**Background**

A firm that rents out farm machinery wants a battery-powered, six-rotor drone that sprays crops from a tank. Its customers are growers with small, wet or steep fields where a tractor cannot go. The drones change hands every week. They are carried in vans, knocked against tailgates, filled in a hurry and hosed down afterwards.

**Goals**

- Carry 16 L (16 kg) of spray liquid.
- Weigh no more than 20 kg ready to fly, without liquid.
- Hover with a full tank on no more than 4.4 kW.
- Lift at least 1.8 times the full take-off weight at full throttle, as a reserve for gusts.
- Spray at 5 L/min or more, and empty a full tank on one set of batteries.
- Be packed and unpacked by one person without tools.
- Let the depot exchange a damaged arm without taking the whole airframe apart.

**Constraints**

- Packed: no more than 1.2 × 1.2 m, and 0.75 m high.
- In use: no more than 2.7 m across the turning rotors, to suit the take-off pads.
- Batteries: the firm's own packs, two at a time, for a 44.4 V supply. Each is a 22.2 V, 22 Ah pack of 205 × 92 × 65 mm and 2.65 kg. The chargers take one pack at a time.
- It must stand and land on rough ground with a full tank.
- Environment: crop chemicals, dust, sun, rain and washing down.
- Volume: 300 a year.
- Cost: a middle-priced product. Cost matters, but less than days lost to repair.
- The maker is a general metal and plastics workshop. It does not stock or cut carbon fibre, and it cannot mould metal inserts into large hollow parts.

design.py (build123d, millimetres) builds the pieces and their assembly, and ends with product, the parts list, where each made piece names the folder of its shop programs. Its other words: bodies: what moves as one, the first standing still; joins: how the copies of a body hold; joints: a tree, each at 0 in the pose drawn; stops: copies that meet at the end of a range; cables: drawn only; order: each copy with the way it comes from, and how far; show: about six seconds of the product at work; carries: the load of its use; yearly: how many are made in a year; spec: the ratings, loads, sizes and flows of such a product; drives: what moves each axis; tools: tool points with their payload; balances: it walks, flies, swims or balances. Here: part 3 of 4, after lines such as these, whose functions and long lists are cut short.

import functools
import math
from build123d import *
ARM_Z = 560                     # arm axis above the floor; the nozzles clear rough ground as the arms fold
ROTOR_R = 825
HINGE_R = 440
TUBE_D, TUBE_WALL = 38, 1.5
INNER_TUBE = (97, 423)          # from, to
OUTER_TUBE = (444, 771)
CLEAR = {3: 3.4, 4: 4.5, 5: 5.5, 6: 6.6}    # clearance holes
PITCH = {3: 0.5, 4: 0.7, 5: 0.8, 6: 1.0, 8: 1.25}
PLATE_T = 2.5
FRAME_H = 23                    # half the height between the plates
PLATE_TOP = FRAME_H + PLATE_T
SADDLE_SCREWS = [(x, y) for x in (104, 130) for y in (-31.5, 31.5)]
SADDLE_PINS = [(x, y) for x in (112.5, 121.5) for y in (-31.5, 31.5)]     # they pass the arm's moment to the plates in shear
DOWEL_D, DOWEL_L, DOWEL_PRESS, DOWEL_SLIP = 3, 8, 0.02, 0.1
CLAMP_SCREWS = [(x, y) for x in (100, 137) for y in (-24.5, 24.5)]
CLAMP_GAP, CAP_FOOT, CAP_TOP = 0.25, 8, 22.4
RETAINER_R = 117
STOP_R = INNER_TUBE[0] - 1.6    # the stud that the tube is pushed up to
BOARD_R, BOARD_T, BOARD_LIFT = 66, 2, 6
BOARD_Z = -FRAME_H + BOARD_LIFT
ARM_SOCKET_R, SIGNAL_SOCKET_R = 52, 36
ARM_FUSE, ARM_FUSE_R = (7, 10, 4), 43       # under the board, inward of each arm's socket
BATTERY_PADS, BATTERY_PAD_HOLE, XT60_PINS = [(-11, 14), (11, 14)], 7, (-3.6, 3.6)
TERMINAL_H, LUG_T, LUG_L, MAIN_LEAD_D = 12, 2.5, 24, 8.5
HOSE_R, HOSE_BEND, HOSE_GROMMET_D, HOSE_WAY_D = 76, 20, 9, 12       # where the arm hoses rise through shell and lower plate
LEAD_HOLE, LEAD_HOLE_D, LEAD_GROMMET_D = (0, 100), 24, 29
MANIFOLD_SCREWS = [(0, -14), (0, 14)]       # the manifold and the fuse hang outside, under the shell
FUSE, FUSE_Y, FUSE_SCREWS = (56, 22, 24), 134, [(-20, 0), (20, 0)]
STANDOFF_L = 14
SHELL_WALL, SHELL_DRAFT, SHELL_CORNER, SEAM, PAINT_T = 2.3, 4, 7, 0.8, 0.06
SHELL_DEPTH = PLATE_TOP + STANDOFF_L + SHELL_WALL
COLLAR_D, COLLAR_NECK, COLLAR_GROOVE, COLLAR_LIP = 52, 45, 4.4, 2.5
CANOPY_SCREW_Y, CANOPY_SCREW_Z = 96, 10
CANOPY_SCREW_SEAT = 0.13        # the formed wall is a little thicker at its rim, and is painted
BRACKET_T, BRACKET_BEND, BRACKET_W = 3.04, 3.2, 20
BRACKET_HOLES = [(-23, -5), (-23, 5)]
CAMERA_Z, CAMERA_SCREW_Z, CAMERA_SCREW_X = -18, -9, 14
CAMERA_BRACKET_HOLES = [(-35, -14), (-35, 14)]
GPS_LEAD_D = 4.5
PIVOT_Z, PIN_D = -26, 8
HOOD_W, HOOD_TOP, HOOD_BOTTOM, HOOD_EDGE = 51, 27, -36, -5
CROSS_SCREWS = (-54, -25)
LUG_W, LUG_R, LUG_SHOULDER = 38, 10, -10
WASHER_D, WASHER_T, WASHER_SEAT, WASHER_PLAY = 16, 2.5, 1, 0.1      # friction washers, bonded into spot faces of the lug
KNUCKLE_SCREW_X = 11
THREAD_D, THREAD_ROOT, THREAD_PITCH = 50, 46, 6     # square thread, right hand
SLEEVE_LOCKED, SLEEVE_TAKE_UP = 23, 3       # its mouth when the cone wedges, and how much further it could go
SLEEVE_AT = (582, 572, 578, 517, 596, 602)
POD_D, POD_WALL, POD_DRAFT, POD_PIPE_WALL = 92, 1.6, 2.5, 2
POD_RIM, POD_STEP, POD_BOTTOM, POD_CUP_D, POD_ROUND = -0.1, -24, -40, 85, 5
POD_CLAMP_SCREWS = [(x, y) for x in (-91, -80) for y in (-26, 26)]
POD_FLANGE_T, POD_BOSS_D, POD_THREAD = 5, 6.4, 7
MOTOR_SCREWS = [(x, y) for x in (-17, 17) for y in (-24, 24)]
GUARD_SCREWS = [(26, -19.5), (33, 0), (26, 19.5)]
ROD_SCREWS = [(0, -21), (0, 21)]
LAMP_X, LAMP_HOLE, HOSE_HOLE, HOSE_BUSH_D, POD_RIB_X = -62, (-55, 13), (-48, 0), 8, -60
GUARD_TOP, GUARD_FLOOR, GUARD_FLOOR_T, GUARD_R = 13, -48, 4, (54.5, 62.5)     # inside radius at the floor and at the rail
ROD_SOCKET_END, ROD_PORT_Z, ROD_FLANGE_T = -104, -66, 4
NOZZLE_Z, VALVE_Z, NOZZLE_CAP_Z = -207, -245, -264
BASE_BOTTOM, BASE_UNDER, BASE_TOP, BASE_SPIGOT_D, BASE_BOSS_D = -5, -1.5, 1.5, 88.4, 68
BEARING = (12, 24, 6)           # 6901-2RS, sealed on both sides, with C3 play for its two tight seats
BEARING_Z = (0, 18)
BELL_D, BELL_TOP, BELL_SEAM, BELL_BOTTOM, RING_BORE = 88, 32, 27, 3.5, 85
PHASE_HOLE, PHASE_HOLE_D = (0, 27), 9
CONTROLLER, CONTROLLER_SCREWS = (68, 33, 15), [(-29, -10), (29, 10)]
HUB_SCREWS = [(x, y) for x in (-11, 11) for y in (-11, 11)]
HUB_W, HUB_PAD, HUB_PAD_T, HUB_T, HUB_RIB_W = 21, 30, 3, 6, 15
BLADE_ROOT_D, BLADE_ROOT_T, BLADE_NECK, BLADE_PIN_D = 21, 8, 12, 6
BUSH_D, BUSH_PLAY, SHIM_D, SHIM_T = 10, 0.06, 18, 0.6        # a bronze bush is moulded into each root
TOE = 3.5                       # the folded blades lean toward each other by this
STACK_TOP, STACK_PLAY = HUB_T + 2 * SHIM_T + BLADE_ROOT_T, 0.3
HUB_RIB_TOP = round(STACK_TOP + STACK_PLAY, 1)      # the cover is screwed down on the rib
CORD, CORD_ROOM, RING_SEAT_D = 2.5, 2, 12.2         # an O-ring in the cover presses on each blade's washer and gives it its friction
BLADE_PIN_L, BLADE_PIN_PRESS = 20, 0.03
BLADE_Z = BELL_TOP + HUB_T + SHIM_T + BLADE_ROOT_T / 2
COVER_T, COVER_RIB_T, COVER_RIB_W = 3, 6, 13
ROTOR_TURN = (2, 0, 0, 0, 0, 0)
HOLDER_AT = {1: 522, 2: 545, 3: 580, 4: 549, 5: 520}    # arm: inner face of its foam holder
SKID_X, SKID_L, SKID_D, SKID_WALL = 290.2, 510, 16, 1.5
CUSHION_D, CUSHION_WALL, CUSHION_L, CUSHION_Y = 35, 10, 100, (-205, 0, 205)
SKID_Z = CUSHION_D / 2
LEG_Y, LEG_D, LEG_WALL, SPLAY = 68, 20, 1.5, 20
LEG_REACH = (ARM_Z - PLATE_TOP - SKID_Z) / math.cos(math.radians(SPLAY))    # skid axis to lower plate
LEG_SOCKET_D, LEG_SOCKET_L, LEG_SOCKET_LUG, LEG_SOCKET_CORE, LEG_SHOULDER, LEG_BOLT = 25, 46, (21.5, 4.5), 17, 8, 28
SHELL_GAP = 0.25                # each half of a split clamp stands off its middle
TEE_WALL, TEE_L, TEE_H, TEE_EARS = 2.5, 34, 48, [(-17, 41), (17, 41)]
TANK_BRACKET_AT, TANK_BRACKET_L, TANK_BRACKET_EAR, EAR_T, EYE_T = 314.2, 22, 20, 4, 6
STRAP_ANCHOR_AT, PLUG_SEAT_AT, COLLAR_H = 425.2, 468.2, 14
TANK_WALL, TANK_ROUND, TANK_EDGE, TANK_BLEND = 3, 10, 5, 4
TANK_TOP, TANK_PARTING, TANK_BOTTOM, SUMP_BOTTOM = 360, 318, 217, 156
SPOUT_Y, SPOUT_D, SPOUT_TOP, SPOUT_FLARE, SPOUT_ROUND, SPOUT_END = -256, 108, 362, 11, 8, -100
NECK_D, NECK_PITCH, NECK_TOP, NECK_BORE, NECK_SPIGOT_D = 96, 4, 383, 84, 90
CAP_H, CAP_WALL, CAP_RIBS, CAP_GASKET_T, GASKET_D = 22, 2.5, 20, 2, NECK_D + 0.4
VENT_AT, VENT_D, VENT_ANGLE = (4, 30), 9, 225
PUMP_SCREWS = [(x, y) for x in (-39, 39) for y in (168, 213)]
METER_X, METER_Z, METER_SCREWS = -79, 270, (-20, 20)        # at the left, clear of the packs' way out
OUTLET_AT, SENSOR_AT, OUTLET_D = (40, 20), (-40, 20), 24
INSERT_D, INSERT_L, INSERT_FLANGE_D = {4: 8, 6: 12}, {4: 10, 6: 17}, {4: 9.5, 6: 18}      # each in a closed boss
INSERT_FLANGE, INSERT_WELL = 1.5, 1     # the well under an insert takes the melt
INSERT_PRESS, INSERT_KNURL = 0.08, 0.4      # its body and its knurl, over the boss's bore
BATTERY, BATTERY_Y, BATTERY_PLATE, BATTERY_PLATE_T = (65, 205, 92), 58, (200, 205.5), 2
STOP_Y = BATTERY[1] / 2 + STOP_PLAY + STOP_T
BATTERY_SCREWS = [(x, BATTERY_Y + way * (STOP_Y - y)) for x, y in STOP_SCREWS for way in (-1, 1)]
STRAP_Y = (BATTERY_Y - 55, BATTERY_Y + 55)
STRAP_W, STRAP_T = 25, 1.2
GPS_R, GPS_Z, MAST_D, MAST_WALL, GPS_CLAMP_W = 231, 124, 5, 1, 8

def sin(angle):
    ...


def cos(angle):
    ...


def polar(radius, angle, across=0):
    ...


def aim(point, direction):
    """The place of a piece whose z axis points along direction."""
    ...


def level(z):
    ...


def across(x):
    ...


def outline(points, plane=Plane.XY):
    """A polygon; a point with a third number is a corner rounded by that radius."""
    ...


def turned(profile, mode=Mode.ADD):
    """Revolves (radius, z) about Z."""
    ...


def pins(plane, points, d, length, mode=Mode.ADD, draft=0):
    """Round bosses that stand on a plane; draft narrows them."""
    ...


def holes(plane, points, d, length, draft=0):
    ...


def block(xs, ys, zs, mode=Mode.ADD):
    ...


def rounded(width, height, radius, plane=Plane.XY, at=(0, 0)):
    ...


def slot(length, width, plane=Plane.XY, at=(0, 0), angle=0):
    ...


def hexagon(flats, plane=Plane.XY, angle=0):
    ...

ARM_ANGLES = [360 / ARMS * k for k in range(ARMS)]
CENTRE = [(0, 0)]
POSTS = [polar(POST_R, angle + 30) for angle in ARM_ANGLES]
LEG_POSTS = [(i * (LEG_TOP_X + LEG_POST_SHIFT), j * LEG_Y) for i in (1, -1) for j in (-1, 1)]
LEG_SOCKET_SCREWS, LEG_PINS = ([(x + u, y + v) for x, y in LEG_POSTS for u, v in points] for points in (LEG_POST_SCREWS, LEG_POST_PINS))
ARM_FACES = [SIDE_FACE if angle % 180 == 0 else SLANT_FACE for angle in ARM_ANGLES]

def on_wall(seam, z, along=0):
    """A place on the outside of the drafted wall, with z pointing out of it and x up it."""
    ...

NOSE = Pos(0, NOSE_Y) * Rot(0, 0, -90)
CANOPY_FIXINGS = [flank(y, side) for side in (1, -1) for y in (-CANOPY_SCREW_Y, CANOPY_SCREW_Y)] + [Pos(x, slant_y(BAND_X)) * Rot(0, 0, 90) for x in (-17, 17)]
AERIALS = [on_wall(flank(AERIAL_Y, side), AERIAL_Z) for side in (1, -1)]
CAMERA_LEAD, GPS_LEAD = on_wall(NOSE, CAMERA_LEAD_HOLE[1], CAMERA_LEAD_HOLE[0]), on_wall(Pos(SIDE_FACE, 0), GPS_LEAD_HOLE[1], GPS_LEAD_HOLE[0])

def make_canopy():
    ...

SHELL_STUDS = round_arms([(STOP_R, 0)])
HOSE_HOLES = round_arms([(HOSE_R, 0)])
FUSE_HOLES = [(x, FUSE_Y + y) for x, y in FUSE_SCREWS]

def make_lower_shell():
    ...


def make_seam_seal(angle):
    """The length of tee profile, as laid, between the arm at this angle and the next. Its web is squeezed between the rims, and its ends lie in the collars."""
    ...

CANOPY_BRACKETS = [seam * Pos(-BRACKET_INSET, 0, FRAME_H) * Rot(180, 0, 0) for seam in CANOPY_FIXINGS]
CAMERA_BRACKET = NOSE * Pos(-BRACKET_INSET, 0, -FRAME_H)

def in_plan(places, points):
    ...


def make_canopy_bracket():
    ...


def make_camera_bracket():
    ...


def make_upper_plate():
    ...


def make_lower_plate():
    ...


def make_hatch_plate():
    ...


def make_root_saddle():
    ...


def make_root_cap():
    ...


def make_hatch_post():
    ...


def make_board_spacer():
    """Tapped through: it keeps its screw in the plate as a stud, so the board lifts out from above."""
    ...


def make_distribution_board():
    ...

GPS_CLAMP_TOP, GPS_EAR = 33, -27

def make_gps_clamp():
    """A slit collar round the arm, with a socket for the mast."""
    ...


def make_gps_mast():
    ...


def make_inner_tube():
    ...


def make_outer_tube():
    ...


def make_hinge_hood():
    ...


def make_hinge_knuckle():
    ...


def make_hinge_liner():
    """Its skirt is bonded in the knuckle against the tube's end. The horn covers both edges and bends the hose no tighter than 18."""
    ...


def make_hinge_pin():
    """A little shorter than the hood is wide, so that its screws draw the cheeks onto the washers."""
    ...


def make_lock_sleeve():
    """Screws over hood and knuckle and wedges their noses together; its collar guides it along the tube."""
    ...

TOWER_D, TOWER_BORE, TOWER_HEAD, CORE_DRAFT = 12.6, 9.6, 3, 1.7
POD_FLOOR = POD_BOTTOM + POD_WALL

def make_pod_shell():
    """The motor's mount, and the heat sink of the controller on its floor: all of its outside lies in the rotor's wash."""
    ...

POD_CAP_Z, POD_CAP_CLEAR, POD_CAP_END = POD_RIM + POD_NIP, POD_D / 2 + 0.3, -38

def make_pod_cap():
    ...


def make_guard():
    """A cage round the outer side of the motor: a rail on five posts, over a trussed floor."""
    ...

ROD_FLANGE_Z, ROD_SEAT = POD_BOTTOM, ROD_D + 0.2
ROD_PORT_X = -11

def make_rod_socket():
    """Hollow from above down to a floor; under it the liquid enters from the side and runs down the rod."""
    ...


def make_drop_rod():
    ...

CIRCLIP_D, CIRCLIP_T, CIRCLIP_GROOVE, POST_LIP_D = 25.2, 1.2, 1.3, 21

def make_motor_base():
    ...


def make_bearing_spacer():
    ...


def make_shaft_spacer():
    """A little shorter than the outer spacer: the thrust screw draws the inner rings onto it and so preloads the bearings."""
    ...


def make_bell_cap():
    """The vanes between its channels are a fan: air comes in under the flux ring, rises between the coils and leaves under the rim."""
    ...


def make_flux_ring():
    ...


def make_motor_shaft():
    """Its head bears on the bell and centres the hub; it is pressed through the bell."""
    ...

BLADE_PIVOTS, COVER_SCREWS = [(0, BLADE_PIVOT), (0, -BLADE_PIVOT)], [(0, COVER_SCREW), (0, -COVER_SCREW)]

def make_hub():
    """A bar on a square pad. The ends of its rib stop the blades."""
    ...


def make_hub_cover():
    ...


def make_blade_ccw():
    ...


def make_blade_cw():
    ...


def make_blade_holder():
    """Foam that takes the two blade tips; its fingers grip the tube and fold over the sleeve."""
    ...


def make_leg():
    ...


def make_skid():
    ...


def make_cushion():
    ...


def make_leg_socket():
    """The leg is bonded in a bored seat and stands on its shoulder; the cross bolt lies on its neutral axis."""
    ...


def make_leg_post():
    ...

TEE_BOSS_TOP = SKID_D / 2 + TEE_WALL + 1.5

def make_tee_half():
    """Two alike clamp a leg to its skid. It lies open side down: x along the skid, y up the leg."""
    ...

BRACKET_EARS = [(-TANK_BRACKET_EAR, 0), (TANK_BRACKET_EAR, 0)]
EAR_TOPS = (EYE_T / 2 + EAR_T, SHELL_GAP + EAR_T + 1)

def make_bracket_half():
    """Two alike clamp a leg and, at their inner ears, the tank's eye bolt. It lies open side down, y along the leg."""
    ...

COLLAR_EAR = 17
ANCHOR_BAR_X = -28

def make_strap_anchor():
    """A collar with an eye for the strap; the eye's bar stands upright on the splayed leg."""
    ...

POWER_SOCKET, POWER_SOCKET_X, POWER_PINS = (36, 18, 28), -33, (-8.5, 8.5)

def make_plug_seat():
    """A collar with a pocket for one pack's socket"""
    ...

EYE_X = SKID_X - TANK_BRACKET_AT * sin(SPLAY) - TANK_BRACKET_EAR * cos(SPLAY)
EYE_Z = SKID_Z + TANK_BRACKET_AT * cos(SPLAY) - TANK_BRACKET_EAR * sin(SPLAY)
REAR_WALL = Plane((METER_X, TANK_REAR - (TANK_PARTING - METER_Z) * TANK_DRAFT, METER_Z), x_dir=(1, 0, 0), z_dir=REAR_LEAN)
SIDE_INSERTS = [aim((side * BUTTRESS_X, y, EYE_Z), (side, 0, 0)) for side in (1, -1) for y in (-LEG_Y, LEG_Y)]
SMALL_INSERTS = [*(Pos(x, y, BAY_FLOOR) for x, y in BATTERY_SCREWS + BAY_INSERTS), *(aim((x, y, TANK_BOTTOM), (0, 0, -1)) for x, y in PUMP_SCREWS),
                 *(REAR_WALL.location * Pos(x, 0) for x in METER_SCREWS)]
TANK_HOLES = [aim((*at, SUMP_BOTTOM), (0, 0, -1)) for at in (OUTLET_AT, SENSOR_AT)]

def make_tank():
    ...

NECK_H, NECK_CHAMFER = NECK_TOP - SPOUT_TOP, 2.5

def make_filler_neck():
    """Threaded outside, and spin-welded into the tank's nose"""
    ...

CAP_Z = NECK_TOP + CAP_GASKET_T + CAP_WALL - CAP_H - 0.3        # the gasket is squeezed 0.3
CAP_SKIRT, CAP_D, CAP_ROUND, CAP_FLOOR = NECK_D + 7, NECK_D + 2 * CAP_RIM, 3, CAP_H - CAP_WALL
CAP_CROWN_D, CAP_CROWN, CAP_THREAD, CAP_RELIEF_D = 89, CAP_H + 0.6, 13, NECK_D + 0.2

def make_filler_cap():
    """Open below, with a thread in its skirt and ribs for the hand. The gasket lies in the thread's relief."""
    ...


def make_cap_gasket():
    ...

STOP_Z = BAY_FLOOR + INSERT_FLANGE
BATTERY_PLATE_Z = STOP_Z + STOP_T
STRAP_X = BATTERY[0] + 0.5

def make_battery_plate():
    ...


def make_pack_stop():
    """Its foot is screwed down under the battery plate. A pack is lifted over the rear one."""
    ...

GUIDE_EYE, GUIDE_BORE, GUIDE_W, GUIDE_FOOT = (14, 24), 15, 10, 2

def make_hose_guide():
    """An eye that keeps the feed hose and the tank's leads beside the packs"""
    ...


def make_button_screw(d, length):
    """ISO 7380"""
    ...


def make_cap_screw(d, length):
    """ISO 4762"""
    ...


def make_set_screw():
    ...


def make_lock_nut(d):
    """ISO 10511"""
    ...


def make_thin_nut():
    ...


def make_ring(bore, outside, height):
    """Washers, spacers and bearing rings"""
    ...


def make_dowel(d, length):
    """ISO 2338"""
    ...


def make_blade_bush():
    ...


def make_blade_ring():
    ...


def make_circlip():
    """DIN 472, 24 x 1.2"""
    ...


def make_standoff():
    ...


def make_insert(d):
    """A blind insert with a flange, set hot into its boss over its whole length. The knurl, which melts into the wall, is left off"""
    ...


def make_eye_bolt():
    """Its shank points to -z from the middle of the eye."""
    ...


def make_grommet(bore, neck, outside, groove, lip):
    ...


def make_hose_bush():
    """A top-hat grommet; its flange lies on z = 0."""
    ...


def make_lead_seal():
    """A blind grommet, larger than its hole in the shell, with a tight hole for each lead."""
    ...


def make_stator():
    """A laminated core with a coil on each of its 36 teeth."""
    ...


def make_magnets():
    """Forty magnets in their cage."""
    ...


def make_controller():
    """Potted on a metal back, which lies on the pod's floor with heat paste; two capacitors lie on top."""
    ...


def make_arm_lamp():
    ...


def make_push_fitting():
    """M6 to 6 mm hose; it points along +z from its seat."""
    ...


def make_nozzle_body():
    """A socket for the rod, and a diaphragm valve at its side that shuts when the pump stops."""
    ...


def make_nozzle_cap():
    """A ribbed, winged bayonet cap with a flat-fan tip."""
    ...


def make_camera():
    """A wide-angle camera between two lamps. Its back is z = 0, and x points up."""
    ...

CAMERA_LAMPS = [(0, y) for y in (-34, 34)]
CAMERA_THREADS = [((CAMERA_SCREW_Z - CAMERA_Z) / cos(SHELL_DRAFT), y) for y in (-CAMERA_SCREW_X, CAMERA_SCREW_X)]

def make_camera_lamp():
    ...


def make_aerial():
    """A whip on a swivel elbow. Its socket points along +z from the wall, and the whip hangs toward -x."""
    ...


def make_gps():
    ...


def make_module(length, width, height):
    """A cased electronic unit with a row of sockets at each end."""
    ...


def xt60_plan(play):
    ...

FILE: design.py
def make_arm_socket():
    """XT60, keyed by its chamfered end"""
    with BuildPart() as socket:
        extrude(xt60_plan(0), 8)
        extrude(level(8) * xt60_plan(1), 7)
        pins(Plane.XY, [(x, 0) for x in XT60_PINS], 4.3, -BOARD_T - 1)
    return socket.part


def make_arm_plug():
    with BuildPart() as plug:
        extrude(xt60_plan(0), 14)
        extrude(xt60_plan(1.02), 7, mode=Mode.SUBTRACT)
    return plug.part


def make_arm_fuse():
    """Soldered under the board, ahead of its arm's socket. It hangs from z = 0."""
    with BuildPart() as fuse:
        extrude(rounded(*ARM_FUSE[:2], 0.5), -ARM_FUSE[2])
    return fuse.part


def make_power_terminal():
    """A copper block with a spigot that is soldered through the board."""
    with BuildPart() as terminal:
        extrude(rounded(13, 13, 2), TERMINAL_H)
        pins(Plane.XY, CENTRE, BATTERY_PAD_HOLE - 0.2, -BOARD_T - 1)
        holes(level(TERMINAL_H), CENTRE, 6, -10)
    return terminal.part

def make_cable_lug():
    """Its barrel points along +y."""
    barrel = Plane.XZ.offset(-LUG_L)
    with BuildPart() as lug:
        extrude(slot(20, 12, at=(0, 4), angle=90), LUG_T)
        pins(barrel, [(0, 4.7)], MAIN_LEAD_D + 1, LUG_L - 10)
        holes(barrel, [(0, 4.7)], MAIN_LEAD_D - 1.5, LUG_L - 14)
        holes(Plane.XY, CENTRE, CLEAR[6], LUG_T)
    return lug.part


def make_power_socket():
    with BuildPart() as socket:
        extrude(rounded(*POWER_SOCKET[:2], 2), POWER_SOCKET[2] / 2, both=True)
        extrude(rounded(POWER_SOCKET[0] - 3, POWER_SOCKET[1] - 3, 2, level(-POWER_SOCKET[2] / 2)), 10, mode=Mode.SUBTRACT)
    return socket.part


def make_power_plug():
    with BuildPart() as plug:
        extrude(rounded(*POWER_SOCKET[:2], 2), -18)
        extrude(rounded(POWER_SOCKET[0] - 2.96, POWER_SOCKET[1] - 2.96, 2), 10)
    return plug.part


def make_battery():
    with BuildPart() as battery:
        extrude(rounded(*BATTERY[:2], 4), BATTERY[2])
        fillet(battery.edges().filter_by(Plane.XY), 3)
        block((-11, 11), (BATTERY[1] / 2 - 6, BATTERY[1] / 2), (28, 34), Mode.SUBTRACT)     # the charger's balance socket
    return battery.part


def make_fuse():
    """A bolt-down fuse in a sealed holder, with a lead at each end. It hangs from z = 0."""
    with BuildPart() as fuse:
        extrude(rounded(*FUSE[:2], 4), -FUSE[2])
        chamfer(fuse.faces().sort_by(Axis.Z)[0].edges(), 2)
        holes(Plane.XY, FUSE_SCREWS, 3, -MANIFOLD_THREAD)
    return fuse.part


def make_battery_strap():
    """Hook-and-loop webbing over both packs and through their plate, to whose underside it is bonded."""
    top, bottom = BATTERY_PLATE_T + BATTERY[2], 0
    with BuildPart() as strap:
        for grow, mode in ((STRAP_T, Mode.ADD), (0, Mode.SUBTRACT)):
            extrude(rounded(2 * (STRAP_X + grow), top - bottom + 2 * grow, 0.5 + grow, Plane.XZ, (0, (top + bottom) / 2)), STRAP_W / 2, both=True, mode=mode)
    return strap.part


FRONT_STRAP_X = SKID_X - STRAP_ANCHOR_AT * sin(SPLAY) + ANCHOR_BAR_X
FRONT_STRAP_Z = SKID_Z + STRAP_ANCHOR_AT * cos(SPLAY)


def make_front_strap():
    """Webbing between the front legs, for a longer pack; these two are held by their stops and straps."""
    with BuildPart() as strap:
        for grow, mode in ((STRAP_T, Mode.ADD), (0, Mode.SUBTRACT)):
            extrude(rounded(2 * (FRONT_STRAP_X + 2.5 + grow), 5 + 2 * grow, 0.1 + grow), STRAP_W / 2, both=True, mode=mode)
    return strap.part


PUMP_Z, PUMP_Y, PUMP_FOOT = TANK_BOTTOM - INSERT_FLANGE, 132, 4
PUMP_AXIS, PUMP_BELL = -35, (102, 140)
OUTLET_STEM, OUTLET_DROP = 18, -16
PUMP_PORTS = [(way * OUTLET_AT[0], 14, SUMP_BOTTOM + TANK_WALL / 2 + OUTLET_DROP - PUMP_Z) for way in (1, -1)]     # suction, pressure
SUCTION_D, FEED_D, PORT_L, UNION_L = 12, 8, 28, 11


def hose_port(plane, hose_d):
    """A stem whose union nut clamps the hose on its barb."""
    pins(plane, CENTRE, hose_d + 1, PORT_L)
    extrude(hexagon(hose_d + 5, plane.offset(PORT_L)), -UNION_L)
    holes(plane.offset(PORT_L), CENTRE, hose_d, -UNION_L)
    holes(plane, CENTRE, hose_d - 3, PORT_L)


def make_pump():
    """A diaphragm head with two elbows, on a crankcase with four feet. It hangs from z = 0, and y runs from head to motor."""
    head = Plane.XZ
    with BuildPart() as pump:
        extrude(outline([(-30, -6, 8), (30, -6, 8), (26, -70, 14), (-26, -70, 14)], head), 28, dir=(0, 1, 0))
        pins(head.offset(-28), [(0, PUMP_AXIS)], 60, -(PUMP_BELL[0] - 29))
        block((-18, 18), (30, 90), (-10, 0))
        extrude([rounded(94, 16, 6, at=(0, y - PUMP_Y)) for y in sorted({y for x, y in PUMP_SCREWS})], -PUMP_FOOT)
        for (x, y, z), hose_d in zip(PUMP_PORTS, (SUCTION_D, FEED_D)):
            elbow = Plane((x, y, z), z_dir=(0, -x, 0))
            pins(Plane((x, y, z), z_dir=(-x, 0, abs(x))), CENTRE, 12, 30)
            pins(elbow.offset(-8), CENTRE, 15, 16)
            hose_port(elbow, hose_d)
        pins(head, [(x, z) for x in (-21, 21) for z in (-14, -42)] + [(0, -64)], 6, 2)
        holes(Plane.XY, [(x, y - PUMP_Y) for x, y in PUMP_SCREWS], CLEAR[4], -PUMP_FOOT)
        holes(head.offset(-PUMP_BELL[0] + 1), [(0, PUMP_AXIS)], 8.1, 30)
    return pump.part


def make_pump_rotor():
    with BuildPart() as rotor:
        pins(Plane.XZ.offset(-PUMP_BELL[0]), [(0, PUMP_AXIS)], 50, PUMP_BELL[0] - PUMP_BELL[1])
        pins(Plane.XZ.offset(-PUMP_BELL[0]), [(0, PUMP_AXIS)], 8, 31)
        holes(Plane.XZ.offset(-PUMP_BELL[1]), [(x, PUMP_AXIS + z) for x, z in (polar(15, 60 * k) for k in range(6))], 8, 3)
    return rotor.part


def make_flow_meter():
    """A turbine meter on a foot, with a port at each end."""
    with BuildPart() as meter:
        extrude(rounded(52, 16, 6), 3)
        pins(Plane.XY, CENTRE, 28, 22)
        for way in (1, -1):
            hose_port(Plane((0, 0, 12), z_dir=(0, way, 0)), FEED_D)
        holes(Plane.XY, [(x, 0) for x in METER_SCREWS], CLEAR[4], 3)
    return meter.part


SENSOR_TIP = 30


def make_level_sensor():
    """It stands in the sump's floor. Its prism runs dry with about a litre left, before the strainer draws air."""
    with BuildPart() as sensor:
        turned([(0, -SENSOR_TIP), (5, 5 - SENSOR_TIP), (5, -10), (OUTLET_STEM / 2, -7), (OUTLET_STEM / 2, 3), (14, 3), (14, 14, 3), (0, 14)])
    return sensor.part


MANIFOLD_H, MANIFOLD_PORT_Z, MANIFOLD_R, MANIFOLD_THREAD = 30, -24, 30, 9


def make_manifold():
    """On two feet, with one 8 mm inlet below and six 6 mm push-in outlets."""
    with BuildPart() as manifold:
        extrude(hexagon(40, level(-MANIFOLD_H), 30), 13)
        pins(Plane.XY, MANIFOLD_SCREWS, 9, 13 - MANIFOLD_H)
        pins(level(-MANIFOLD_H), CENTRE, 13, -14)
        holes(level(-MANIFOLD_H - 14), CENTRE, FEED_D, 23)
        for angle in ARM_ANGLES:
            port = Plane((0, 0, MANIFOLD_PORT_Z), z_dir=(*polar(1, angle), 0))
            pins(port.offset(19), CENTRE, 11, MANIFOLD_R - 19)
            holes(port, CENTRE, 6, MANIFOLD_R)
        holes(Plane.XY, MANIFOLD_SCREWS, 3, -MANIFOLD_THREAD)
    return manifold.part


def make_tank_seal():
    """A top-hat grommet, which the stem of the outlet or the sensor spreads against the hole."""
    under, bore = -TANK_WALL / 2, OUTLET_STEM / 2 - 0.5
    with BuildPart() as seal:
        turned([(bore, under - 3), (OUTLET_D / 2 + 3, under - 3, 1.8), (OUTLET_D / 2 + 3, under), (OUTLET_D / 2, under), (OUTLET_D / 2, 3), (OUTLET_D / 2 - 1, 4.5), (bore, 4.5)])
    return seal.part


def make_outlet():
    """An elbow whose strainer stands in the sump."""
    with BuildPart() as outlet:
        turned([(0, -24), (9, -24, 3), (9, -7), (12, -7), (12, -4.5), (OUTLET_STEM / 2, -4.5), (OUTLET_STEM / 2, 20, 2), (0, 20)])
        hose_port(Plane((0, 0, OUTLET_DROP), z_dir=(0, 1, 0)), SUCTION_D)
        holes(level(-21), CENTRE, 13, 39)
        for angle in (0, 60, 120):
            extrude(rounded(1.5, 11, 0.5, Plane.XZ.rotated((0, 0, angle)), (0, 11)), 10, both=True, mode=Mode.SUBTRACT)
    return outlet.part


def make_vent_plug():
    """A sleeve in the cap's vent, with its stopper lying open on a tether."""
    with BuildPart() as plug:
        pins(Plane.XY, [(0, 0), (40, 0)], 17, 2)
        block((0, 51), (-2.5, 2.5), (0, 1.5))
        pins(Plane.XY, CENTRE, VENT_D, -6)
        pins(level(2), [(40, 0)], 8, 8, draft=4)
        holes(level(-6), CENTRE, 6.5, 8)
    return plug.part


# ================================================================ Assembly

def each(frames, *places):
    return [frame * place for frame in frames for place in places]


def upright(points, z):
    return [Pos(x, y, z) for x, y in points]


def hanging(points, z):
    return [Pos(x, y, z) * Rot(180, 0, 0) for x, y in points]


def both_sides(y, points):
    """Places that point outward on both sides of an arm, at (x, z)."""
    return [aim((x, way * y, z), (0, way, 0)) for x, z in points for way in (1, -1)]


def copies(piece, places):
    return [place * piece for place in places]


BODY = Pos(0, 0, ARM_Z)
ARM = [BODY * Rot(0, 0, angle) for angle in ARM_ANGLES]
HINGE = each(ARM, Pos(HINGE_R, 0))
POD = each(ARM, Pos(ROTOR_R, 0))
ROTOR = [pod * Rot(0, 0, turn) for pod, turn in zip(POD, ROTOR_TURN)]
HUB = each(ROTOR, Pos(0, 0, BELL_TOP))
FOLDED = [Pos(x, y, BLADE_Z) * Rot(0, 0, 180 + math.copysign(TOE, y)) for x, y in BLADE_PIVOTS]
SLEEVE_TURN = [(x - HINGE_R - SLEEVE_LOCKED) / THREAD_PITCH * 360 for x in SLEEVE_AT]
SLEEVES = [arm * Pos(x, 0) * Rot(turn, 0, 0) for arm, x, turn in zip(ARM, SLEEVE_AT, SLEEVE_TURN)]
HOLDERS = [ARM[k] * across(x).location for k, x in HOLDER_AT.items()]
COLLARS = [arm * across(face - SHELL_WALL / 2 - 0.8).location for arm, face in zip(ARM, ARM_FACES)]
SIDES = [Rot(0, 0, 0), Rot(0, 0, 180)]
SKIDS = each(SIDES, Pos(SKID_X, 0, SKID_Z))
LEGS = each(SKIDS, *(Pos(0, y) * Rot(0, -SPLAY, 0) for y in (-LEG_Y, LEG_Y)))      # right front, right rear, left rear, left front
TEE = Plane((0, 0, 0), x_dir=(0, 1, 0), z_dir=(1, 0, 0)).location
TEES = each(LEGS, TEE)
TANK_BRACKETS = [leg * Pos(0, 0, TANK_BRACKET_AT) * Rot(90, 0, 0) * Rot(180 * (k % 2 == 0), 0, 0) for k, leg in enumerate(LEGS)]
LEG_SOCKETS = each(LEGS, Pos(0, 0, LEG_REACH))
ANCHORS = each(LEGS[::3], Pos(0, 0, STRAP_ANCHOR_AT))
PLUG_SEATS = each(LEGS[1:3], Pos(0, 0, PLUG_SEAT_AT))
LEG_BOLTS = [socket * aim((0, 0, -LEG_BOLT), (0, 1 if k % 2 else -1, 0)) for k, socket in enumerate(LEG_SOCKETS)]
EYES = [Pos(side * EYE_X, y, EYE_Z) * Rot(0, side * 90, 0) for side in (1, -1) for y in (-LEG_Y, LEG_Y)]
CAMERA = BODY * on_wall(NOSE, CAMERA_Z) * Pos(0, 0, PAINT_T)
GPS = ARM[0] * Pos(GPS_R, 0)
CAP = Pos(0, SPOUT_Y, CAP_Z)
PUMP = Pos(0, PUMP_Y, PUMP_Z)
METER = REAR_WALL.location * Pos(0, 0, INSERT_FLANGE)
OUTLET = Pos(*OUTLET_AT, SUMP_BOTTOM + TANK_WALL / 2)
BOARD = BODY * Pos(0, 0, BOARD_Z)
ARM_SOCKETS = each(ARM, Pos(ARM_SOCKET_R, 0, BOARD_Z + BOARD_T) * Rot(0, 0, 90))
FLIGHT_CONTROLLER, POWER_MODULE, RECEIVER = (BODY * Pos(x, y, PLATE_TOP) * Rot(0, 0, turn) for x, y, turn in ((0, 0, 90), (45, 0, 90), (-45, 0, 90)))
BATTERIES = upright([(way * (BATTERY[0] / 2 + 0.5), BATTERY_Y) for way in (1, -1)], BATTERY_PLATE_Z + BATTERY_PLATE_T)
SLIT_COLLARS = [*ANCHORS, *PLUG_SEATS]
SHELL_FLOOR, UNDER_SHELL = BODY * Pos(0, 0, SHELL_WALL / 2 - SHELL_DEPTH), BODY * Pos(0, 0, -SHELL_DEPTH - PAINT_T)
SEAM_LINE = BODY * Pos(0, 0, SEAM / 2)
TERMINALS = each([BOARD], *upright(BATTERY_PADS, BOARD_T))
LEVEL_SENSOR = TANK_HOLES[1]
PACK_STOPS = [Pos(0, BATTERY_Y, STOP_Z) * side * Pos(0, -STOP_Y) for side in SIDES]
GUIDE = Pos(*BATTERY_SCREWS[1], BATTERY_PLATE_Z + BATTERY_PLATE_T)
PACK_END = BATTERY_Y + BATTERY[1] / 2

if __name__ == "__main__":
    m3x6, m3x8, m3x10, m4x10, m5x10 = (make_button_screw(d, length) for d, length in ((3, 6), (3, 8), (3, 10), (4, 10), (5, 10)))
    m3_nut, dowel, shim = make_lock_nut(3), make_dowel(DOWEL_D, DOWEL_L), make_ring(BLADE_PIN_D + 0.2, SHIM_D, SHIM_T)
    assembly = Compound(children=[
        BODY * make_canopy(),  # Canopy-1
        BODY * make_lower_shell(),  # Lower shell-1
        BODY * Pos(0, 0, FRAME_H) * make_upper_plate(),  # Upper plate-1
        BODY * Pos(0, 0, -PLATE_TOP) * make_lower_plate(),  # Lower plate-1
        BODY * Pos(0, 0, FRAME_H) * make_hatch_plate(),  # Hatch plate-1
        *copies(make_root_saddle(), ARM),  # Root saddle
        *copies(make_root_cap(), ARM),  # Root cap
        *copies(dowel, each(ARM, *upright(SADDLE_PINS, -PLATE_TOP), *hanging(SADDLE_PINS, PLATE_TOP))),  # Saddle dowel
        *copies(m3x8, each(ARM, *hanging(SADDLE_SCREWS, -PLATE_TOP))),  # Lower plate screw
        *copies(m3x8, each(ARM, *upright(SADDLE_SCREWS, PLATE_TOP))),  # Upper plate screw
        *copies(make_cap_screw(4, 16), each(ARM, *upright(CLAMP_SCREWS, CLAMP_GAP + CAP_FOOT))),  # Root clamp screw
        *copies(make_button_screw(3, 5), each(ARM, Pos(RETAINER_R, 0, CAP_TOP))),  # Retaining screw
        *copies(make_standoff(), each(ARM, Pos(STOP_R, 0, -PLATE_TOP))),  # Shell standoff
        *copies(m3x8, each([BODY], *hanging(SHELL_STUDS, -SHELL_DEPTH - PAINT_T))),  # Shell screw
        *copies(make_seam_seal(0), each([SEAM_LINE], *(side * Rot(flip, 0, 0) for side in SIDES for flip in (0, 180)))),  # Flank seal
        SEAM_LINE * make_seam_seal(60),  # Tail seal-1
        SEAM_LINE * make_seam_seal(240),  # Nose seal-1
        *copies(make_grommet(6, HOSE_GROMMET_D, HOSE_GROMMET_D + 4, SHELL_WALL, 1.5), each([SHELL_FLOOR], *upright(HOSE_HOLES, 0))),  # Hose grommet
        *copies(make_grommet(TUBE_D - 1, COLLAR_NECK, COLLAR_D, COLLAR_GROOVE, COLLAR_LIP), COLLARS),  # Arm collar
        BODY * Pos(*LEAD_HOLE, PLATE_T / 2 - PLATE_TOP) * make_grommet(LEAD_HOLE_D, LEAD_GROMMET_D, LEAD_GROMMET_D + 2.6, PLATE_T, 2),  # Lead grommet-1
        SHELL_FLOOR * Pos(LEAD_HOLE) * make_lead_seal(),  # Lead seal-1
        BODY * GPS_LEAD * Pos(0, 0, -SHELL_WALL / 2) * make_grommet(3, GPS_LEAD_D, 7, SHELL_WALL, 1),  # GPS grommet-1
        *copies(make_canopy_bracket(), each([BODY], *CANOPY_BRACKETS)),  # Canopy bracket
        *copies(m3x6, each([BODY], *upright(in_plan(CANOPY_BRACKETS, BRACKET_HOLES), PLATE_TOP))),  # Canopy bracket screw
        *copies(m3x6, [BODY * on_wall(seam, CANOPY_SCREW_Z) * Pos(0, 0, CANOPY_SCREW_SEAT) for seam in CANOPY_FIXINGS]),  # Canopy screw
        *copies(make_board_spacer(), each([BODY], *upright(POSTS, -FRAME_H))),  # Board spacer
        BOARD * make_distribution_board(),  # Distribution board-1
        *copies(make_arm_socket(), ARM_SOCKETS),  # Arm socket
        *copies(make_arm_plug(), each(ARM_SOCKETS, Pos(0, 0, 8))),  # Arm plug
        *copies(make_arm_fuse(), each(ARM, Pos(ARM_FUSE_R, 0, BOARD_Z))),  # Arm fuse
        *copies(make_power_terminal(), TERMINALS),  # Power terminal
        *copies(make_cable_lug(), each(TERMINALS, Pos(0, 0, TERMINAL_H))),  # Cable lug
        *copies(make_button_screw(6, 10), each(TERMINALS, Pos(0, 0, TERMINAL_H + LUG_T))),  # Terminal screw
        *copies(make_hatch_post(), each([BOARD], *upright(POSTS, BOARD_T))),  # Hatch post
        *copies(make_button_screw(3, 16), each([BODY], *hanging(POSTS, -PLATE_TOP))),  # Post screw
        *copies(m3x10, each([BODY], *upright(POSTS, PLATE_TOP))),  # Hatch screw
        FLIGHT_CONTROLLER * make_module(70, 52, 17),  # Flight controller-1
        POWER_MODULE * make_module(46, 32, 13),  # Power module-1
        RECEIVER * make_module(48, 34, 13),  # Receiver-1
        *copies(make_aerial(), each([BODY], *AERIALS)),  # Aerial
        *copies(make_thin_nut(), [BODY * place * Pos(0, 0, -SHELL_WALL) * Rot(180, 0, 0) for place in AERIALS]),  # Aerial nut
        BODY * CAMERA_BRACKET * make_camera_bracket(),  # Camera bracket-1
        *copies(m3x6, each([BODY], *hanging(in_plan([CAMERA_BRACKET], CAMERA_BRACKET_HOLES), -PLATE_TOP))),  # Camera bracket screw
        CAMERA * make_camera(),  # Camera-1
        *copies(make_camera_lamp(), each([CAMERA], *upright(CAMERA_LAMPS, 19))),  # Camera lamp
        *copies(m3x10, each([CAMERA], *hanging(CAMERA_THREADS, -PAINT_T - SHELL_WALL - BRACKET_T))),  # Camera screw
        UNDER_SHELL * make_manifold(),  # Manifold-1
        *copies(m3x10, each([SHELL_FLOOR], *upright(MANIFOLD_SCREWS, SHELL_WALL / 2))),  # Manifold screw
        UNDER_SHELL * Pos(0, FUSE_Y) * make_fuse(),  # Main fuse-1
        *copies(m3x10, each([SHELL_FLOOR], *upright(FUSE_HOLES, SHELL_WALL / 2))),  # Fuse screw
        GPS * make_gps_clamp(),  # GPS clamp-1
        GPS * make_gps_mast(),  # GPS mast-1
        GPS * Pos(0, 0, GPS_Z) * make_gps(),  # GPS receiver-1
        *copies(make_cap_screw(3, 16), [GPS * Pos(0, GPS_EAR, 5), *each(SLIT_COLLARS, aim((5, COLLAR_EAR, 0), (1, 0, 0)))]),  # Collar screw
        *copies(m3_nut, [GPS * aim((0, GPS_EAR, -5), (0, 0, -1)), *each(SLIT_COLLARS, aim((-5, COLLAR_EAR, 0), (-1, 0, 0)))]),  # Collar nut

        *copies(make_inner_tube(), ARM),  # Inner tube
        *copies(make_hinge_hood(), HINGE),  # Hinge hood
        *copies(make_button_screw(4, 8), each(HINGE, *both_sides(HOOD_W / 2, [(x, 0) for x in CROSS_SCREWS]))),  # Cross screw
        *copies(make_hinge_pin(), each(HINGE, aim((0, 0, PIVOT_Z), (0, 1, 0)))),  # Hinge pin
        *copies(make_ring(PIN_D + 0.4, WASHER_D, WASHER_T), each(HINGE, *both_sides(LUG_W / 2 - WASHER_SEAT, [(0, PIVOT_Z)]))),  # Hinge washer
        *copies(m5x10, each(HINGE, *both_sides(HOOD_W / 2, [(0, PIVOT_Z)]))),  # Hinge screw
        *copies(make_hinge_knuckle(), HINGE),  # Hinge knuckle
        *copies(make_hinge_liner(), each(HINGE, across(0).location)),  # Hinge liner
        *copies(make_set_screw(), each(HINGE, *hanging([(KNUCKLE_SCREW_X, 0)], -TUBE_D / 2 + TUBE_WALL - 16))),  # Knuckle screw
        *copies(make_outer_tube(), ARM),  # Outer tube
        *copies(make_lock_sleeve(), SLEEVES),  # Lock sleeve

        *copies(make_pod_shell(), POD),  # Pod shell
        *copies(make_pod_cap(), POD),  # Pod cap
        *copies(make_button_screw(3, 12), each(POD, *upright(POD_CLAMP_SCREWS, POD_CAP_Z + POD_FLANGE_T))),  # Pod screw
        *copies(make_arm_lamp(), each(POD, Pos(LAMP_X, 0, POD_STEP))),  # Arm lamp
        *copies(make_hose_bush(), each(POD, Pos(*HOSE_HOLE, POD_STEP + POD_WALL))),  # Hose bush
        *copies(make_guard(), POD),  # Guard
        *copies(m3x10, each(POD, *hanging(GUARD_SCREWS, GUARD_FLOOR - GUARD_FLOOR_T))),  # Guard screw
        *copies(make_rod_socket(), POD),  # Rod socket
        *copies(m3x10, each(POD, *hanging(ROD_SCREWS, ROD_FLANGE_Z - ROD_FLANGE_T))),  # Rod screw
        *copies(make_push_fitting(), each(POD, aim((ROD_PORT_X - 0.05, 0, ROD_PORT_Z), (-1, 0, 0)))),  # Hose fitting
        *copies(make_drop_rod(), POD),  # Drop rod
        *copies(make_nozzle_body(), POD),  # Nozzle body
        *copies(make_nozzle_cap(), each(POD, Pos(0, 0, NOZZLE_CAP_Z) * Rot(0, 0, 90))),  # Nozzle cap

        *copies(make_motor_base(), POD),  # Motor base
        *copies(make_cap_screw(4, 8), each(POD, *hanging(MOTOR_SCREWS, BASE_BOTTOM - TOWER_HEAD))),  # Motor screw
        *copies(make_controller(), each(POD, Pos(0, 0, POD_FLOOR))),  # Motor controller
        *copies(make_cap_screw(3, 8), each(POD, *upright(CONTROLLER_SCREWS, POD_FLOOR + 3))),  # Controller screw
        *copies(make_grommet(6, PHASE_HOLE_D, PHASE_HOLE_D + 1.4, BASE_TOP - BASE_UNDER, 1), each(POD, Pos(*PHASE_HOLE, (BASE_TOP + BASE_UNDER) / 2))),  # Phase grommet
        *copies(make_stator(), POD),  # Stator
        *copies(make_ring(16.2, *BEARING[1:]), each(POD, *(Pos(0, 0, z) for z in BEARING_Z))),  # Bearing outer ring
        *copies(make_ring(BEARING[0], 15.8, BEARING[2]), each(POD, *(Pos(0, 0, z) for z in BEARING_Z))),  # Bearing inner ring
        *copies(make_bearing_spacer(), each(POD, Pos(0, 0, BEARING_Z[0] + BEARING[2]))),  # Bearing spacer
        *copies(make_shaft_spacer(), each(ROTOR, Pos(0, 0, BEARING_Z[0] + BEARING[2]))),  # Shaft spacer
        *copies(make_circlip(), each(POD, Pos(0, 0, BEARING_Z[0] - CIRCLIP_T))),  # Circlip
        *copies(make_motor_shaft(), ROTOR),  # Motor shaft
        *copies(make_ring(5.3, 15, 1.2), each(ROTOR, Pos(0, 0, BEARING_Z[0] - 1.2))),  # Thrust washer
        *copies(m5x10, each(ROTOR, *hanging(CENTRE, BEARING_Z[0] - 1.2))),  # Thrust screw
        *copies(make_bell_cap(), ROTOR),  # Bell cap
        *copies(make_flux_ring(), ROTOR),  # Flux ring
        *copies(make_magnets(), ROTOR),  # Magnet ring

        *copies(make_hub(), HUB),  # Hub
        *copies(make_cap_screw(3, 8), each(HUB, *upright(HUB_SCREWS, HUB_PAD_T))),  # Hub screw
        *copies(make_dowel(BLADE_PIN_D, BLADE_PIN_L), each(HUB, *upright(BLADE_PIVOTS, 0))),  # Blade pin
        *copies(shim, each(HUB, *upright(BLADE_PIVOTS, HUB_T))),  # Lower blade washer
        *copies(shim, each(HUB, *upright(BLADE_PIVOTS, STACK_TOP - SHIM_T))),  # Upper blade washer
        *copies(make_blade_ring(), each(HUB, *upright(BLADE_PIVOTS, STACK_TOP + CORD_ROOM / 2))),  # Blade O-ring
        *copies(make_blade_ccw(), each(ROTOR[::2], *FOLDED)),  # Blade CCW
        *copies(make_blade_cw(), each(ROTOR[1::2], *FOLDED)),  # Blade CW
        *copies(make_blade_bush(), each(each(ROTOR, *FOLDED), Pos(0, 0, -BLADE_ROOT_T / 2))),  # Blade bush
        *copies(make_hub_cover(), each(HUB, Pos(0, 0, HUB_RIB_TOP))),  # Hub cover
        *copies(make_cap_screw(4, 16), each(HUB, *upright(COVER_SCREWS, HUB_RIB_TOP + COVER_RIB_T))),  # Cover screw
        *copies(make_blade_holder(), HOLDERS),  # Blade holder

        *copies(make_leg_socket(), LEG_SOCKETS),  # Leg socket
        *copies(make_leg_post(), each([BODY], *upright(LEG_POSTS, -FRAME_H))),  # Leg post

        *copies(dowel, each([BODY], *upright(LEG_PINS, -PLATE_TOP))),  # Post dowel
        *copies(make_ring(4.3, 9, 0.8), each([BODY], *upright(LEG_SOCKET_SCREWS, PLATE_TOP))),  # Leg socket washer
        *copies(make_cap_screw(4, 60), each([BODY], *upright(LEG_SOCKET_SCREWS, PLATE_TOP + 0.8))),  # Leg socket screw
        *copies(make_leg(), LEGS),  # Leg
        *copies(make_cap_screw(4, 35), each(LEG_BOLTS, Pos(0, 0, LEG_SOCKET_D / 2))),  # Leg bolt
        *copies(make_lock_nut(4), each(LEG_BOLTS, *hanging(CENTRE, -LEG_SOCKET_D / 2))),  # Leg nut
        *copies(make_skid(), each(SKIDS, Rot(0, -SPLAY, 0))),  # Skid
        *copies(make_cushion(), each(SKIDS, *(Pos(0, y) for y in CUSHION_Y))),  # Cushion
        *copies(make_tee_half(), each(TEES, Rot(0, 0, 0), Rot(0, 180, 0))),  # Tee half
        *copies(make_cap_screw(3, 14), each(TEES, *upright(TEE_EARS, SHELL_GAP + EAR_T))),  # Tee screw
        *copies(make_cap_screw(3, 30), each(TEES, Pos(0, 0, TEE_BOSS_TOP))),  # Skid screw
        *copies(m3_nut, each(TEES, *hanging(TEE_EARS, -SHELL_GAP - EAR_T), *hanging(CENTRE, -TEE_BOSS_TOP))),  # Tee nut
        *copies(make_bracket_half(), each(TANK_BRACKETS, Rot(0, 0, 0), Rot(180, 0, 0))),  # Bracket half
        *copies(make_button_screw(5, 22), each(TANK_BRACKETS, Pos(*BRACKET_EARS[0], EAR_TOPS[0]))),  # Eye screw
        *copies(make_button_screw(5, 20), each(TANK_BRACKETS, Pos(*BRACKET_EARS[1], EAR_TOPS[1]))),  # Bracket screw
        *copies(make_lock_nut(5), each(TANK_BRACKETS, *(Pos(x, 0, -z) * Rot(180, 0, 0) for (x, y), z in zip(BRACKET_EARS, EAR_TOPS)))),  # Bracket nut
        *copies(make_strap_anchor(), ANCHORS),  # Strap anchor
        Pos(0, -LEG_Y, FRONT_STRAP_Z) * make_front_strap(),  # Front strap-1
        *copies(make_plug_seat(), PLUG_SEATS),  # Plug seat
        *copies(make_power_socket(), each(PLUG_SEATS, Pos(POWER_SOCKET_X, 0))),  # Power socket
        *copies(make_power_plug(), each(PLUG_SEATS, Pos(POWER_SOCKET_X, 0, -POWER_SOCKET[2] / 2))),  # Power plug

        make_tank(),  # Tank-1
        *copies(make_insert(6), SIDE_INSERTS),  # Side insert
        *copies(make_insert(4), SMALL_INSERTS),  # Tank insert
        *copies(make_eye_bolt(), EYES),  # Eye bolt
        Pos(0, SPOUT_Y, SPOUT_TOP) * make_filler_neck(),  # Filler neck-1
        CAP * make_filler_cap(),  # Filler cap-1
        CAP * Pos(0, 0, CAP_FLOOR - CAP_GASKET_T) * make_cap_gasket(),  # Cap gasket-1
        CAP * Pos(*VENT_AT, CAP_CROWN) * Rot(0, 0, VENT_ANGLE) * make_vent_plug(),  # Vent plug-1
        *copies(make_tank_seal(), [OUTLET, LEVEL_SENSOR * Pos(0, 0, -TANK_WALL / 2) * Rot(180, 0, 0)]),  # Tank seal
        OUTLET * make_outlet(),  # Outlet-1
        PUMP * make_pump(),  # Pump-1
        PUMP * make_pump_rotor(),  # Pump rotor-1
        *copies(make_button_screw(4, 12), hanging(PUMP_SCREWS, PUMP_Z - PUMP_FOOT)),  # Pump screw
        METER * make_flow_meter(),  # Flow meter-1
        *copies(m4x10, [METER * Pos(x, 0, 3) for x in METER_SCREWS]),  # Meter screw
        LEVEL_SENSOR * make_level_sensor(),  # Level sensor-1
        Pos(0, 0, BATTERY_PLATE_Z) * make_battery_plate(),  # Battery plate-1
        *copies(make_pack_stop(), PACK_STOPS),  # Pack stop
        GUIDE * make_hose_guide(),  # Hose guide-1
        GUIDE * Pos(0, 0, GUIDE_FOOT) * make_button_screw(4, 12),  # Guide screw-1
        *copies(m4x10, upright([BATTERY_SCREWS[0], *BATTERY_SCREWS[2:]], BATTERY_PLATE_Z + BATTERY_PLATE_T)),  # Battery plate screw
        *copies(make_battery(), BATTERIES),  # Battery
        *copies(make_battery_strap(), upright([(0, y) for y in STRAP_Y], BATTERY_PLATE_Z)),  # Battery strap
    ])


# ================================================================ Product

CARBON, BLACK, NYLON, STEEL = "#232325 plastic", "black anodised", "#242528 plastic", "stainless steel"
RED = "#dc1408 paint"


def made(name, material, finish, **more):
    return {name: {"folder": name.lower().replace(" ", "_"), "material": material, "finish": finish, **more}}


def bought(name, what, **more):
    return {name: {"bought": what, **more}}


def standard(what, *names):
    return {name: {"bought": what, "finish": STEEL} for name in names}


def thread(male, d, start, end, pitch=None):
    return {"male": male, "d": d, "pitch": pitch or PITCH[d], "from": list(start), "to": list(end)}


LAMINATE, ALUMINIUM, FILLED = "phenolic laminate", "aluminium 6061-T6", "PA6-GF30"
DIE_CAST = "aluminium A380"
MOTOR = "frameless outer-rotor brushless motor 8118, 36 slots 40 poles, 100 rpm/V, 44.4 V 70 A"
PUMP_UNIT = "diaphragm pump 8 L/min with brushless motor 44.4 V 60 W and its controller, 6 bar bypass, IP67"
CAMERA_UNIT = "FPV camera 123 deg with two LED lamps, 12 V 6 W"
NOZZLE_UNIT = "flat-fan pressure nozzle with anti-drip valve"
CARBON_TUBE = "carbon tube 38 x 1.5, 60 GPa along its length, with a glass outer ply, cut and drilled by its supplier"

PIECES = {
    **made("Canopy", "ABS", RED), **made("Lower shell", "ABS", RED),
    **made("Upper plate", LAMINATE, CARBON), **made("Lower plate", LAMINATE, CARBON), **made("Hatch plate", LAMINATE, CARBON), **made("Battery plate", LAMINATE, CARBON),
    **made("Pack stop", ALUMINIUM, BLACK), **made("Hose guide", "PA12", NYLON), **made("Leg post", ALUMINIUM, BLACK), **made("Hinge liner", "PA6", NYLON),
    **made("Root saddle", ALUMINIUM, BLACK), **made("Root cap", ALUMINIUM, BLACK), **made("Hatch post", ALUMINIUM, "aluminium"), **made("Board spacer", ALUMINIUM, "aluminium"),
    **made("Canopy bracket", "aluminium 5052-H32", "aluminium"), **made("Camera bracket", "aluminium 5052-H32", "aluminium"),
    **made("Distribution board", "FR4", "black plastic"), **made("GPS clamp", "PA12", NYLON), **made("GPS mast", LAMINATE, CARBON),
    **bought("Inner tube", f"{CARBON_TUBE}, {INNER_TUBE[1] - INNER_TUBE[0]} long", finish=CARBON, grams=87),
    **bought("Outer tube", f"{CARBON_TUBE}, {OUTER_TUBE[1] - OUTER_TUBE[0]} long", finish=CARBON, grams=87),
    **made("Hinge hood", ALUMINIUM, BLACK), **made("Hinge knuckle", ALUMINIUM, BLACK), **made("Lock sleeve", ALUMINIUM, BLACK), **made("Hinge pin", "stainless steel 303", STEEL),
    **made("Pod shell", DIE_CAST, "#242528 paint"), **made("Pod cap", DIE_CAST, "#242528 paint"), **made("Guard", FILLED, NYLON),
    **made("Rod socket", FILLED, NYLON), **made("Drop rod", LAMINATE, CARBON),
    **made("Motor base", ALUMINIUM, BLACK), **made("Bearing spacer", ALUMINIUM, "aluminium"), **made("Shaft spacer", ALUMINIUM, "aluminium"),
    **made("Motor shaft", "stainless steel 303", STEEL), **made("Bell cap", ALUMINIUM, BLACK), **made("Flux ring", "mild steel S235", "blackened steel"),
    **made("Hub", ALUMINIUM, BLACK), **made("Hub cover", ALUMINIUM, BLACK), **made("Blade CCW", FILLED, "#2a2c2f plastic"), **made("Blade CW", FILLED, "#2a2c2f plastic"),
    **made("Blade holder", "foam", "black rubber"),
    **made("Leg socket", ALUMINIUM, BLACK), **made("Leg", ALUMINIUM, BLACK), **made("Skid", ALUMINIUM, BLACK), **made("Cushion", "foam", "black rubber"),
    **made("Tee half", FILLED, NYLON), **made("Bracket half", FILLED, NYLON), **made("Strap anchor", "PA12", NYLON), **made("Plug seat", "PA12", NYLON),
    **made("Tank", "HDPE", "#e4e4e6 plastic"), **made("Filler neck", "HDPE", "#e4e4e6 plastic", threads=[thread(True, NECK_D, (0, 0, NECK_H), (0, 0, 0), NECK_PITCH)]),
    **made("Filler cap", "HDPE", "#0a55b8 plastic", threads=[thread(False, NECK_D, (0, 0, 0), (0, 0, CAP_THREAD), NECK_PITCH)]),
    **made("Cap gasket", "rubber EPDM", "black rubber"),

    # Screws in tapped metal are set with medium thread-locker, which is listed only for those that spin
    **standard("ISO7380 M3x5", "Retaining screw"), **standard("ISO7380 M3x6", "Canopy screw", "Canopy bracket screw", "Camera bracket screw"),
    **standard("ISO7380 M3x8", "Lower plate screw", "Upper plate screw", "Shell screw"),
    **standard("ISO7380 M3x10", "Hatch screw", "Camera screw", "Manifold screw", "Fuse screw", "Guard screw", "Rod screw"),
    **standard("ISO7380 M3x12", "Pod screw"), **standard("ISO7380 M3x16", "Post screw"), **standard("ISO7380 M4x8", "Cross screw"),
    **standard("ISO7380 M4x10", "Meter screw", "Battery plate screw"), **standard("ISO7380 M4x12", "Pump screw", "Guide screw"), **standard("ISO7380 M6x10", "Terminal screw"),
    **standard("ISO7380 M5x10", "Hinge screw", "Thrust screw"), **standard("ISO7380 M5x20", "Bracket screw"), **standard("ISO7380 M5x22", "Eye screw"),
    **standard("ISO4762 M3x8", "Controller screw", "Hub screw"), **standard("ISO4762 M3x14", "Tee screw"),
    **standard("ISO4762 M3x16", "Collar screw"), **standard("ISO4762 M3x30", "Skid screw"), **standard("ISO4762 M4x8", "Motor screw"),
    **standard("ISO4762 M4x16", "Root clamp screw", "Cover screw"), **standard("ISO4762 M4x35", "Leg bolt"), **standard("ISO4026 M4x16", "Knuckle screw"),
    **standard("ISO4762 M4x60", "Leg socket screw"), **standard("ISO7089 M4", "Leg socket washer"),
    **standard("ISO2338 6x20", "Blade pin"), **standard("ISO2338 3x8", "Saddle dowel", "Post dowel"),
    **standard("ISO10511 M3", "Collar nut", "Tee nut"), **standard("ISO10511 M4", "Leg nut"), **standard("ISO10511 M5", "Bracket nut"), **standard("ISO4035 M6", "Aerial nut"),
    **standard("BEARING 6901", "Bearing outer ring", "Bearing inner ring"),      # ordered as 6901-2RS with C3 play, sealed on both sides
    **bought("Hinge washer", "friction washer 8.4 x 16 x 2.5", material="phenolic laminate", finish="#6b4a2a plastic"),
    **{name: {"bought": "nylon shim washer 6.2 x 18 x 0.6", "material": "PA6", "finish": "white plastic"} for name in ("Lower blade washer", "Upper blade washer")},
    **bought("Blade bush", "knurled bronze sleeve bush 6 x 10 x 8", material="phosphor bronze", finish="bronze"),
    **bought("Blade O-ring", "ORING 6x2.5", material="rubber EPDM"),
    **bought("Thrust washer", "large washer DIN 9021 M5", material="stainless steel 304", finish=STEEL),
    **bought("Circlip", "circlip DIN 472 24 x 1.2", material="spring steel", finish="blackened steel", flexible=True),
    **bought("Shell standoff", "hexagon standoff M3 x 14, male and female", material="stainless steel 304", finish=STEEL, threads=[thread(True, 3, (0, 0, 0), (0, 0, 8)), thread(False, 3, (0, 0, -STANDOFF_L), (0, 0, 7 - STANDOFF_L))]),
    **bought("Side insert", f"blind heat-set insert M6 with flange, knurl {INSERT_D[6] + INSERT_KNURL} x {INSERT_L[6]}", material="stainless steel 304", finish=STEEL, threads=[thread(False, 6, (0, 0, INSERT_FLANGE), (0, 0, INSERT_FLANGE - INSERT_L[6]))]),
    **bought("Tank insert", f"blind brass heat-set insert M4 with flange, knurl {INSERT_D[4] + INSERT_KNURL} x {INSERT_L[4]}", material="brass C360", finish="brass", threads=[thread(False, 4, (0, 0, INSERT_FLANGE), (0, 0, INSERT_FLANGE - INSERT_L[4]))]),
    **bought("Eye bolt", "eye bolt M6 x 23 with 5 mm eye", material="stainless steel 304", finish=STEEL, threads=[thread(True, 6, (0, 0, -8), (0, 0, -23))]),
    **bought("Arm collar", "grommet 37 x 45", material="rubber EPDM", finish="black rubber"),
    **bought("Lead grommet", "grommet 24 x 29", material="rubber EPDM", finish="black rubber"), **bought("GPS grommet", "grommet 3 x 4.5", material="rubber EPDM", finish="black rubber"),
    **bought("Phase grommet", "grommet 6 x 9", material="silicone", finish="black rubber"), **bought("Hose grommet", "grommet 6 x 9 for a 2.3 wall", material="rubber EPDM", finish="black rubber"),
    **bought("Hose bush", "top-hat grommet 6 x 8", material="rubber EPDM", finish="black rubber"), **bought("Lead seal", "multi-hole sealing grommet 29", material="rubber EPDM", finish="black rubber"),
    **{f"{where} seal": {"bought": f"self-adhesive EPDM tee profile 6.6 x 3.5, cut for the {where.lower()}", "material": "rubber EPDM", "finish": "black rubber"} for where in ("Flank", "Tail", "Nose")},
    **bought("Tank seal", "top-hat tank grommet 17 x 24", material="silicone", finish="white plastic"),
    **bought("Vent plug", "vent plug 9 mm with tether", material="silicone", finish="#a9c8ea plastic"),
    **bought("Stator", MOTOR, material="copper", finish="copper", grams=340), **bought("Magnet ring", MOTOR, finish=STEEL, grams=50),
    **bought("Motor controller", "potted field-oriented motor controller 12S 80 A", finish="black plastic", grams=90),
    **bought("Arm lamp", "LED navigation lamp 5 V 0.5 W", material="PC", finish="white plastic", grams=6),
    **bought("Hose fitting", "push-in fitting M6 to 6 mm hose, with sealing washer", material="acetal (POM)", finish="#1c2a78 plastic", grams=4, threads=[thread(True, 6, (0, 0, 0), (0, 0, -4.5))]),
    **bought("Nozzle body", NOZZLE_UNIT, material=FILLED, finish="black plastic", grams=28), **bought("Nozzle cap", NOZZLE_UNIT, material="acetal (POM)", finish="#0b7a55 plastic", grams=7),
    **bought("Arm socket", "XT60 board socket, 60 A", finish="#f2c200 plastic", grams=4), **bought("Arm plug", "XT60 cable plug, 60 A", finish="#f2c200 plastic", grams=4),
    **bought("Power socket", "QS12 anti-spark socket, 250 A lasting and 400 A peak", finish="#f2c200 plastic", grams=34),
    **bought("Power plug", "QS12 anti-spark plug, 250 A lasting and 400 A peak", finish="black plastic", grams=34),
    **bought("Power terminal", "solder-in power terminal M6, 350 A", material="copper", finish="tin", threads=[thread(False, 6, (0, 0, TERMINAL_H), (0, 0, TERMINAL_H - 10))]),
    **bought("Cable lug", "crimped tubular cable lug 16 mm2, M6", material="copper", finish="tin"),
    **bought("Flight controller", "agricultural flight controller with gyros, accelerometers and barometer, 5 V 3 W", finish="black plastic", grams=90),
    **bought("Power module", "power module 12S to 5 V 3 A and 12 V 2 A", finish="black plastic", grams=45),
    **bought("Receiver", "2.4 GHz control, telemetry and video receiver, 12 V 3 W", finish="dark grey plastic", grams=40),
    **bought("Aerial", "2.4 GHz whip aerial with bulkhead socket", finish="black plastic", grams=14, threads=[thread(True, 6, (0, 0, 0), (0, 0, -7))]),
    **bought("GPS receiver", "GPS receiver with compass, 5 V 0.5 W", finish="white plastic", grams=42),
    **bought("Camera", CAMERA_UNIT, finish="black plastic", grams=60, threads=[thread(False, 3, (x, y, 0), (x, y, 7)) for x, y in CAMERA_THREADS]),
    **bought("Camera lamp", CAMERA_UNIT, finish="chrome", grams=2),
    **bought("Manifold", "push-in manifold, 8 mm to six 6 mm", material="acetal (POM)", finish="black plastic", grams=28, threads=[thread(False, 3, (x, y, 0), (x, y, -MANIFOLD_THREAD)) for x, y in MANIFOLD_SCREWS]),
    **bought("Outlet", "tank elbow with strainer, for 12 mm hose", material="PP", finish="black plastic", grams=9),
    **bought("Pump", PUMP_UNIT, finish="dark grey plastic", grams=590), **bought("Pump rotor", PUMP_UNIT, finish=BLACK, grams=100),
    **bought("Flow meter", "turbine flow meter 0.3 to 10 L/min, 5 V", material="acetal (POM)", finish="black plastic", grams=30),
    **bought("Level sensor", "optical level sensor, 5 V", finish="black plastic", grams=12),
    **bought("Battery", "lithium polymer pack 6S 22.2 V 22 Ah 25C with protection, thermistor and balance socket", finish="dark grey plastic", grams=2650),
    **bought("Arm fuse", "surface-mount fuse 60 A 75 V", finish="white plastic", grams=1),
    **bought("Main fuse", "slow bolt-down fuse 200 A 58 V that bears 330 A for 30 s, in a sealed holder", finish="black plastic", grams=40, threads=[thread(False, 3, (x, y, 0), (x, y, -MANIFOLD_THREAD)) for x, y in FUSE_SCREWS]),
    **bought("Battery strap", "hook-and-loop strap 25 mm", material="fabric", finish="black rubber", grams=15),
